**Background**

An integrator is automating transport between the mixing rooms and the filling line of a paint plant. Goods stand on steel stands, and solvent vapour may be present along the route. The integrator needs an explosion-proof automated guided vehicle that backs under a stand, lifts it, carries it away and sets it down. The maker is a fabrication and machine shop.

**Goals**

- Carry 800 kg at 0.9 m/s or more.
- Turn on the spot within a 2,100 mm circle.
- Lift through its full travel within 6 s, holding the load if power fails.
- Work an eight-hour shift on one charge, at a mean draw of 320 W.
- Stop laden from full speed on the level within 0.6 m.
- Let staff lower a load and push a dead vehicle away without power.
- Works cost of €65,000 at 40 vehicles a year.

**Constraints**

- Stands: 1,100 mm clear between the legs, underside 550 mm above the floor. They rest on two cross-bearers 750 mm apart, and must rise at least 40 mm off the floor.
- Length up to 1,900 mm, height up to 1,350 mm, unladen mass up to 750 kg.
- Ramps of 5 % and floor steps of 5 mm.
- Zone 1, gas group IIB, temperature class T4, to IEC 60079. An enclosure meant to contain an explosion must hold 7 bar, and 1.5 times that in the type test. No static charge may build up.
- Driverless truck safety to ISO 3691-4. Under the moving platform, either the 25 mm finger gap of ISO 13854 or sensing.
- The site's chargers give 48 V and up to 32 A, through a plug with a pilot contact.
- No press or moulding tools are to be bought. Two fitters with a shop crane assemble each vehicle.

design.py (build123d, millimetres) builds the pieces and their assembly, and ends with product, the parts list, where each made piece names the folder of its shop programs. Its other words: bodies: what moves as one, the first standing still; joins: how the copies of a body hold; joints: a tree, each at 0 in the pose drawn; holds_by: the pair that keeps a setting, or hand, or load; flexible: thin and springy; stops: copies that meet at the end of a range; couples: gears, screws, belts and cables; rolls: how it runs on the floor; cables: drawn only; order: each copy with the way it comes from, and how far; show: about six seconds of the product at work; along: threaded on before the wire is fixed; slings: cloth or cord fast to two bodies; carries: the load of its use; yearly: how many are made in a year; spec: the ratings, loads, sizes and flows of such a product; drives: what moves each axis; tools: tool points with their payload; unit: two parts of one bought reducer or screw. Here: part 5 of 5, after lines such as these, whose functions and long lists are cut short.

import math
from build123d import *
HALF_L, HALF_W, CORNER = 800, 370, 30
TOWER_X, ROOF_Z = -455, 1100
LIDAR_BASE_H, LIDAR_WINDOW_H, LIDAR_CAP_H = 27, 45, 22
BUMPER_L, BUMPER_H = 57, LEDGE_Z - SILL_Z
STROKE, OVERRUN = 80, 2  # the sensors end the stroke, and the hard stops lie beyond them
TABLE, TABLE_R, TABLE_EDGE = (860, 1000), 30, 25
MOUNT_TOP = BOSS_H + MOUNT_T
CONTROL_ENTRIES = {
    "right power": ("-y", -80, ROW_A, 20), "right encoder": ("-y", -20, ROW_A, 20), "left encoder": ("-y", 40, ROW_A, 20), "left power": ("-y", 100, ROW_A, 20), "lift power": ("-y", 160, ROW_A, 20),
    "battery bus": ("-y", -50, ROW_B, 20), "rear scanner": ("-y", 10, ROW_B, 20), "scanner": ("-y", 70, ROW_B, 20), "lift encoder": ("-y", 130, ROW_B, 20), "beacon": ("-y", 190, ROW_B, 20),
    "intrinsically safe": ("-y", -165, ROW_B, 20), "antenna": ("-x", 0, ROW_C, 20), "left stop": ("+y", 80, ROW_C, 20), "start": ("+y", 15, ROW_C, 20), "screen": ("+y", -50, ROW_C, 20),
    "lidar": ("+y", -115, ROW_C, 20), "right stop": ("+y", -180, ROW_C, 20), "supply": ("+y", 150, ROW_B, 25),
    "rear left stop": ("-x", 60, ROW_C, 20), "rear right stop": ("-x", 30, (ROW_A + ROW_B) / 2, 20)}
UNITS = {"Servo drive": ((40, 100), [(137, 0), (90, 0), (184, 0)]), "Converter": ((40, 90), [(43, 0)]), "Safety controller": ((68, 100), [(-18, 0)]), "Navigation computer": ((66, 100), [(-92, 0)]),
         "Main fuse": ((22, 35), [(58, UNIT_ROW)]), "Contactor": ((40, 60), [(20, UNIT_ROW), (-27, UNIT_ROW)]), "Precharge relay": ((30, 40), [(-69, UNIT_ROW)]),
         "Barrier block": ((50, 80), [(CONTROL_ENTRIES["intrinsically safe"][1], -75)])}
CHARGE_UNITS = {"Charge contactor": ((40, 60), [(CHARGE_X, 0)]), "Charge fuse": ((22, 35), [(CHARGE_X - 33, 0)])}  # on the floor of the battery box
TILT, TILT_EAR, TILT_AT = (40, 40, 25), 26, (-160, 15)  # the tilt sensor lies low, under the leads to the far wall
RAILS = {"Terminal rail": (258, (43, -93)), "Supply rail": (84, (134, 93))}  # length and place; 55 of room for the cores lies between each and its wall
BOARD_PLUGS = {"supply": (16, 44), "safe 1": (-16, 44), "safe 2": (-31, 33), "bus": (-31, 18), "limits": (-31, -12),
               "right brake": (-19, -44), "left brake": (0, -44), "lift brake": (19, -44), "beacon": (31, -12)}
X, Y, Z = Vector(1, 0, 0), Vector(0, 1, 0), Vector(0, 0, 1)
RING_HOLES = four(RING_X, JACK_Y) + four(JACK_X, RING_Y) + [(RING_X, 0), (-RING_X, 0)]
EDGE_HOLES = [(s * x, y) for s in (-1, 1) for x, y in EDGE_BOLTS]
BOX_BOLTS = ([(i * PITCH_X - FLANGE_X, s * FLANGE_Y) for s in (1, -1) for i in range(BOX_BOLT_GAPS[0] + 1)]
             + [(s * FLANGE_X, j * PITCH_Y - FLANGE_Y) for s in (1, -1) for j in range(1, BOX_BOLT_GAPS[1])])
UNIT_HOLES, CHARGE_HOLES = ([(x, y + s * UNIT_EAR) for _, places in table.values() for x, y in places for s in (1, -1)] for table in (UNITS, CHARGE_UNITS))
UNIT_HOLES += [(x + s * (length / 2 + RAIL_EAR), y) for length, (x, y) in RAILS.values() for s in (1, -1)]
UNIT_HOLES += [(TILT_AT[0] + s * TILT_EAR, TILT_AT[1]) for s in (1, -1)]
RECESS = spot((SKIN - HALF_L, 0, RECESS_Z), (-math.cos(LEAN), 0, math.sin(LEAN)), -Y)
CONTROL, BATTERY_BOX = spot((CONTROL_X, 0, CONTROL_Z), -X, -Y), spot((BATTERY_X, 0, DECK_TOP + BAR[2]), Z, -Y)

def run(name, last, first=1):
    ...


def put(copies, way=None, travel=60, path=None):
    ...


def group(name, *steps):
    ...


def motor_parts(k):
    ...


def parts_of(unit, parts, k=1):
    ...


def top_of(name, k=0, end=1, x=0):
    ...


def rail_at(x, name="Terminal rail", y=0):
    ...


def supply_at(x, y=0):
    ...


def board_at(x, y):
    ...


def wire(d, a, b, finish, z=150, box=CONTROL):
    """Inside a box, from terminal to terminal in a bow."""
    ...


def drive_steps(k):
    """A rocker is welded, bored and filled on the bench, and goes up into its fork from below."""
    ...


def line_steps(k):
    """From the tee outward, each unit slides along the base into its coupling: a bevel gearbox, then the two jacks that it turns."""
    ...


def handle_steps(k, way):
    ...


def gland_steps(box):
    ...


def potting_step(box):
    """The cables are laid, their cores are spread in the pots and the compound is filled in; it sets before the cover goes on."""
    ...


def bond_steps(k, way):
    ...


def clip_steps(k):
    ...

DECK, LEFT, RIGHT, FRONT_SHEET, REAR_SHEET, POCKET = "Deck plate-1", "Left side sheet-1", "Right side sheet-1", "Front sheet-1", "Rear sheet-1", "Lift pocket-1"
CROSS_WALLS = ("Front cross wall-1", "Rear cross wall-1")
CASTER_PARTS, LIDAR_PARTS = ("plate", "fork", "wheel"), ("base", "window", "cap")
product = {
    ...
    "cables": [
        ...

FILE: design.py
        # 24 V
        wire(4, top_of("Converter", 0, 1, -10), supply_at(106, 20), "red", 142), wire(4, supply_at(112, -20), rail_at(60), "red", 172), wire(4, supply_at(118, 20), board_at(*BOARD_PLUGS["supply"]), "red", 178),
        *[wire(3, supply_at(x, -22), top_of("Servo drive", k, 1, 2), "red", 145) for k, x in enumerate((124, 106, 132))],
        *[wire(4, supply_at(x), top_of(name, 0, 1, dx), "red", z) for name, x, dx, z in (("Safety controller", 106, 8, 174), ("Navigation computer", 114, 12, 179), ("Barrier block", 122, -18, 180))],
        # Encoders, safety circuits and signals
        *[wire(4, top_of("Servo drive", k, -1, 10), rail_at(CONTROL_ENTRIES[f"{name} encoder"][1]), "black", 148) for k, name in enumerate(("left", "right", "lift"))],
        *[wire(4, top_of("Safety controller", 0, -1, x), rail_at(CONTROL_ENTRIES[name][1], y=15), "yellow", z)
          for name, x, z in (("battery bus", -28, 148), ("right encoder", -20, 148), ("rear scanner", -12, 153), ("left encoder", -4, 158), ("scanner", 4, 168), ("lift encoder", 12, 173))],
        *[wire(3, top_of("Safety controller", 0, -1, x), top_of("Servo drive", k, -1), "yellow", z) for k, (x, z) in enumerate(((24, 166), (29, 143), (19, 178)))],
        *[wire(3, top_of("Safety controller", 0, 1, x), top_of(name, k, -1, dx), "yellow", 144) for name, k, x, dx in (("Contactor", 0, 2, -8), ("Contactor", 1, -3, 12), ("Precharge relay", 0, -8, 9))],
        *[wire(3, top_of("Safety controller", 0, 1, x), board_at(*BOARD_PLUGS[name]), "yellow", z) for name, x, z in (("safe 1", -13, 148), ("safe 2", -18, 144))],
        wire(3, (*TILT_AT, MOUNT_TOP + TILT[2]), top_of("Safety controller", 0, -1, -24), "yellow", 165),
        wire(4, top_of("Safety controller", 0, -1, -31), top_of("Barrier block", 0, 1, 18), "yellow", 158), wire(3, top_of("Safety controller", 0, 1, -31), top_of("Navigation computer", 0, -1, 27), "green", 144),
        wire(3, top_of("Barrier block", 0, 1, -8), board_at(*BOARD_PLUGS["limits"]), "grey", 130), wire(3, top_of("Barrier block"), top_of("Navigation computer", 0, 1, -12), "grey", 144),
        wire(4, top_of("Barrier block", 0, 1, 9), rail_at(-78, y=20), "#9cc41c", 146),  # the screen of the intrinsically safe multicore
        *[wire(3, board_at(*BOARD_PLUGS[name]), rail_at(at, y=-15), "grey", z) for name, at, z in (("right brake", -68, 153), ("left brake", 112, 164), ("lift brake", 150, 170), ("beacon", 166, 176))],
        *[wire(5, top_of("Navigation computer", 0, -1, x), rail_at(CONTROL_ENTRIES[name][1], y=-15), "green", z) for name, x, z in (("battery bus", 0, 150), ("rear scanner", 8, 163), ("scanner", 16, 178))],
        wire(3, top_of("Navigation computer"), top_of("Servo drive", 1, 1, 9), "green", 164), wire(3, top_of("Servo drive", 1, 1, 15), top_of("Servo drive", 2, 1, 15), "green", 149),
        wire(3, top_of("Servo drive", 2, 1, 9), top_of("Servo drive", 0, 1, 15), "green", 143), wire(3, top_of("Servo drive", 0, 1, 9), board_at(*BOARD_PLUGS["bus"]), "green", 172),
    ],
    "order": [
        put(DECK), put("Spine-1", -Z), put(list(CROSS_WALLS), -Z, 180), put(run("End wall", 2), -Z), put("Front ledge-1", -X), put("Rear ledge-1", X),
        put(run("Side plate", 2), -Y), put(run("Side plate", 4, 3), Y), put("Bumper rail-1", -X), put("Bumper rail-2", X), group("floor", put("Floor plate-1"), put("Earth nut-1", Z, 10)), put("@floor", -Z),
        put(run("Toe guard", 2), -Z), put(run("Fork cheek", 4), -Z, 180), put(run("Cover foot", 4), -Z),
        put(run("Cable tray", 2), Z), put(run("Tower post", 2), Z), put(run("Post pad", 4), -X), put("Tower beam-1", Z),
        group("gauge bracket", put("Gauge bracket-1"), put(run("Clinch nut", 12, 11), Y, 10)),
        group("left side", put(LEFT), put(run("Panel lug", 8, 5) + run("Panel lug", 16, 13) + run("Panel lug", 22, 21) + run("Stud lug", 4) + ["Lid lug-2"], Y), put("@gauge bracket", Y)), put("@left side", -Y, 100),
        group("right side", put(RIGHT), put(run("Panel lug", 12, 9) + run("Panel lug", 20, 17) + run("Panel lug", 24, 23) + ["Lid lug-1"], -Y)), put("@right side", Y),
        group("pocket", put(POCKET), put(run("Clinch nut", 6), -Z, 10)), put("@pocket", path=[(4, 0, 0), (0, 0, 100)]), put("Tower back-1", Z, 700),
        group("front", put(FRONT_SHEET), put(run("Panel lug", 4), X), put("Screen recess-1", X), put(run("Recess cheek", 2), X, 100)), put("@front", -X, 120),
        group("rear", put(REAR_SHEET), put(run("Clinch nut", 10, 7), -X, 10)), put("@rear", X), put(run("Lid lug", 5, 3), Z),
        put("Bumper-1", -X), put(run("Bumper screw", 4), X, 30), put("Bumper-2", X), put(run("Bumper screw", 8, 5), -X, 30),
        put(["Scanner base-1", "Scanner window-1"], -X, 200), put(parts_of("Rear scanner", LIDAR_PARTS), X, 200), put(run("Ledge sensor screw", 8), -Z),
        *[put(parts_of("Caster", CASTER_PARTS, k), -Z, 210) for k in (1, 2)], put(run("Caster screw", 8), -Z, 25),
        put("Earth strap-1", -Z, 20), put("Earth strap screw-1", -Z, 20),
        put(run("Gland M20", 4), X, 30), *drive_steps(1), *drive_steps(2),
        group("beacon", put("Beacon bracket-1"), put(run("Clinch nut", 16, 13), Y, 10), put("Grommet-2", Y, 20), put(["Beacon base-1", "Beacon red lens-1", "Beacon green lens-1"], Z, 160), put(run("Beacon screw", 2), -Z, 20)),
        put("Beacon pane-1", path=[(0, 250, 0), (-500, 0, 0)]), put("@beacon", path=[(0, 250, 0), (-550, 0, 0)]), put(run("Fitting screw", 8, 5), -Y, 20),
        put(["Gauge case-1", "Gauge bezel-1", "Gauge display-1"], -Y, 80), put(run("Gauge screw", 2), -Y),
        put("Junction box-1", path=[90 * Z, 150 * Y]), put(run("Junction box screw", 2), path=[90 * Z, 150 * Y]),
        group("lift", put("Lift base-1"), put(run("Guide housing", 4), Z), put(run("Guide bush", 4), Z), put(run("Guide housing screw", 16), Z, 30),
              put(parts_of("Tee gearbox", ("housing", "pinion", "shaft")), Z, 150), put(run("Gearbox screw", 4), Z, 110), *line_steps(1), *line_steps(2),
              put(run("Jack foot screw", 16), Z, 30), put(run("Coupling set screw", 12), Z, 20),
              put(run("Guide post", 4), Z, 130), put(run("Stop washer", 4), -Z, 30), put(run("Stop washer screw", 4), -Z, 40),
              put("Limit bracket-1", -X), put(run("Limit bracket screw", 2), Z, 20), put(run("Limit sensor", 2), -X), put(run("Limit sensor nut", 2), X, 25), put(run("Limit sensor nut", 4, 3), -X, 30),
              *bond_steps(1, -X), *clip_steps(1)),
        put("@lift", Z, 400), put(run("Base screw", 8), Z, 40), put(motor_parts(3), path=[(300, 0, 0), (0, 0, 260)]), put(run("Lift motor screw", 4), path=[260 * X, 300 * Z]),
        put(["Charging socket-1", "Socket cap-1"], X, 70), put(run("Fitting screw", 12, 9), X, 20), put("Antenna-1", X, 20), put("Antenna nut-1", -X, 20),
        put(parts_of("Lidar", LIDAR_PARTS), Z), put(run("Roof lidar screw", 4), path=[-400 * Z, -280 * X]), put("Grommet-1", Z, 20),
        put(["Screen case-1", "Screen glass-1"], RECESS.z_axis.direction, 120), put("Start button-1", RECESS.z_axis.direction, 100),
        put(run("Screen screw", 4) + ["Start contact block-1"], path=[-25 * RECESS.z_axis.direction, 60 * X, -300 * Z, -260 * X]),
        put(run("Stop plate", 2), -X, 20), put(run("Emergency stop button", 2), -X, 30), put(run("Stop contact block", 2), path=[25 * X, -300 * Z, -150 * X]),
        put(run("Stop plate", 4, 3), X, 20), put(run("Emergency stop button", 4, 3), X, 30), put(run("Rear stop contact block", 2), path=[-25 * X, 150 * Z]),
        group("isolator", put("Isolator panel-1"), put(run("Panel stud", 4), Y, 20), put(["Isolator body-1", "Isolator knob-1"], Y, 40), put(run("Fitting screw", 4), -Y, 20)),
        put("@isolator", -Y, 140), *[put(run(name, 4), path=[20 * Y, -400 * Z, -80 * Y]) for name in ("Panel washer", "Panel nut")],
        group("control box", put("Control box-1"), put(run("Cover pin", 2), -X, 30), put(run("Box bar", 2), X, 20), put(run("Box bar screw", 4), X, 25), *gland_steps(CONTROL),
              group("electrics", put("Mounting plate-1"), put(run("Board standoff", 4), X, 20),
                    put([name for piece, (_, places) in UNITS.items() for name in run(piece, len(places))] + [f"{piece}-1" for piece in RAILS] + ["Tilt sensor-1"], -X), put(run("Unit screw", len(UNIT_HOLES)), -X, 15),
                    put("IO board-1", -X), put(run("Board screw", 4), -X, 15)),
              put("@electrics", -X, 200), put(run("Boss screw", 4), -X, 20)),
        put("@control box", -X, 340), put(run("Box mounting screw", 4), -X, 25), potting_step(CONTROL),
        group("control cover", put("Box cover-1"), *handle_steps(1, -X)), put("@control cover", -X, 140), put(run("Box cover screw", len(BOX_BOLTS)), -X, 55),
        group("battery", put("Battery-1"), *handle_steps(3, Z)),
        group("battery box", put("Battery box-1"), put(run("Box bar", 4, 3), -Z, 20), put(run("Box bar screw", 8, 5), -Z, 25), put([f"{piece}-1" for piece in CHARGE_UNITS], Z, 180),
              put(run("Charge unit screw", 4), Z, 15), put("@battery", Z, 180), put(run("Boss screw", 8, 5), Z, 20), *gland_steps(BATTERY_BOX)),
        put("@battery box", Z, 300), put(run("Box mounting screw", 8, 5), Z, 25), potting_step(BATTERY_BOX),
        group("battery cover", put("Box cover-2"), *handle_steps(2, Z)), put("@battery cover", Z, 100), put(run("Box cover screw", 2 * len(BOX_BOLTS), len(BOX_BOLTS) + 1), Z, 55),  # in service, cover and battery come out with the table raised, by hand if need be
        put("Lower bellows frame-1", Z, 120), put(run("Bellows screw", 6), Z, 15), put("Bellows-1", Z, 120), put("Upper bellows frame-1", Z),
        group("top frame", put("Top frame-1"), put(run("Post block", 4), -Z), put(run("Cross rib", 2) + run("Long rib", 2), -Z, 110), put("Limit flag-1", -X, 20), put(run("Flag screw", 2), -X, 20),
              *bond_steps(2, -X), *clip_steps(2), *[put(parts_of("Safety edge", ("rail", "profile"), k), -Z, 20) for k in (1, 2)], put(run("Top frame screw", len(EDGE_HOLES)), Z, 30)),
        # Levelling: the frame is tried on its four posts, which stand on their lower stops. Each spindle is turned by quarters until its head lies 2.25 to 3.75 under the frame.
        # The four gaps are measured, and each shim is ground to its own within 0.05; so no jack is more than 0.3 kN off its share.
        put(run("Head shim", 4), Z, 100), put("@top frame", Z, 240),
        put(run("Post screw", 4), Z, 140), put(run("Spindle head screw", 16) + run("Top frame screw", len(EDGE_HOLES + RING_HOLES), len(EDGE_HOLES) + 1), Z, 45),  # posts and heads find their own places
        group("table", put("Table top-1"), put("Table skirt-1", -Y), put("Table skirt-2", Y), put([*run("Table stud", 8), "Earth stud-1"], -Z, 20)),
        put("@table", Z), put(run("Table washer", 8), -Z, 20), put(run("Table nut", 8), -Z, 20), *bond_steps(3, -Z), *bond_steps(4, -Z),
        put("Rear lid-1", path=[10 * Z, 550 * X]), put(run("Panel screw", 37, 33), Z, 15),
        group("gauge panel", put("Gauge panel-1"), put("Gauge pane-1", Y, 20)), put("Front panel-1", -X), put(["Side panel-1", "Wheel cover-1"], -Y), put("@gauge panel", -Y), put(["Side panel-2", "Wheel cover-2", "Service panel-1"], Y),
        put(run("Panel screw", 4), -X, 15), put(run("Panel screw", 8, 5) + run("Panel screw", 16, 13) + run("Panel screw", 26, 21), -Y, 15),
        put(run("Panel screw", 12, 9) + run("Panel screw", 20, 17) + run("Panel screw", 32, 27), Y, 15),
    ],
    "show": [{"move": {"roll": 600}, "seconds": 1.5}, {"move": {"lift": STROKE}, "seconds": 1.5}, {"move": {"roll": -300}, "seconds": 2}, {"move": {"lift": 0}, "seconds": 1.5}],
    "spec": {"grams": 600000,
             "size": [2 * (HALF_L + BUMPER_L), TABLE[1], ROOF_Z + LIDAR_BASE_H + LIDAR_WINDOW_H + LIDAR_CAP_H], "volts": 48, "watts": 320, "run_hours": 8,  # the mean of a shift; loaded travel takes about 500 W
             "loads": [{"in": name, "bar": 7} for name in ("Control box-1", "Battery box-1")]},
}
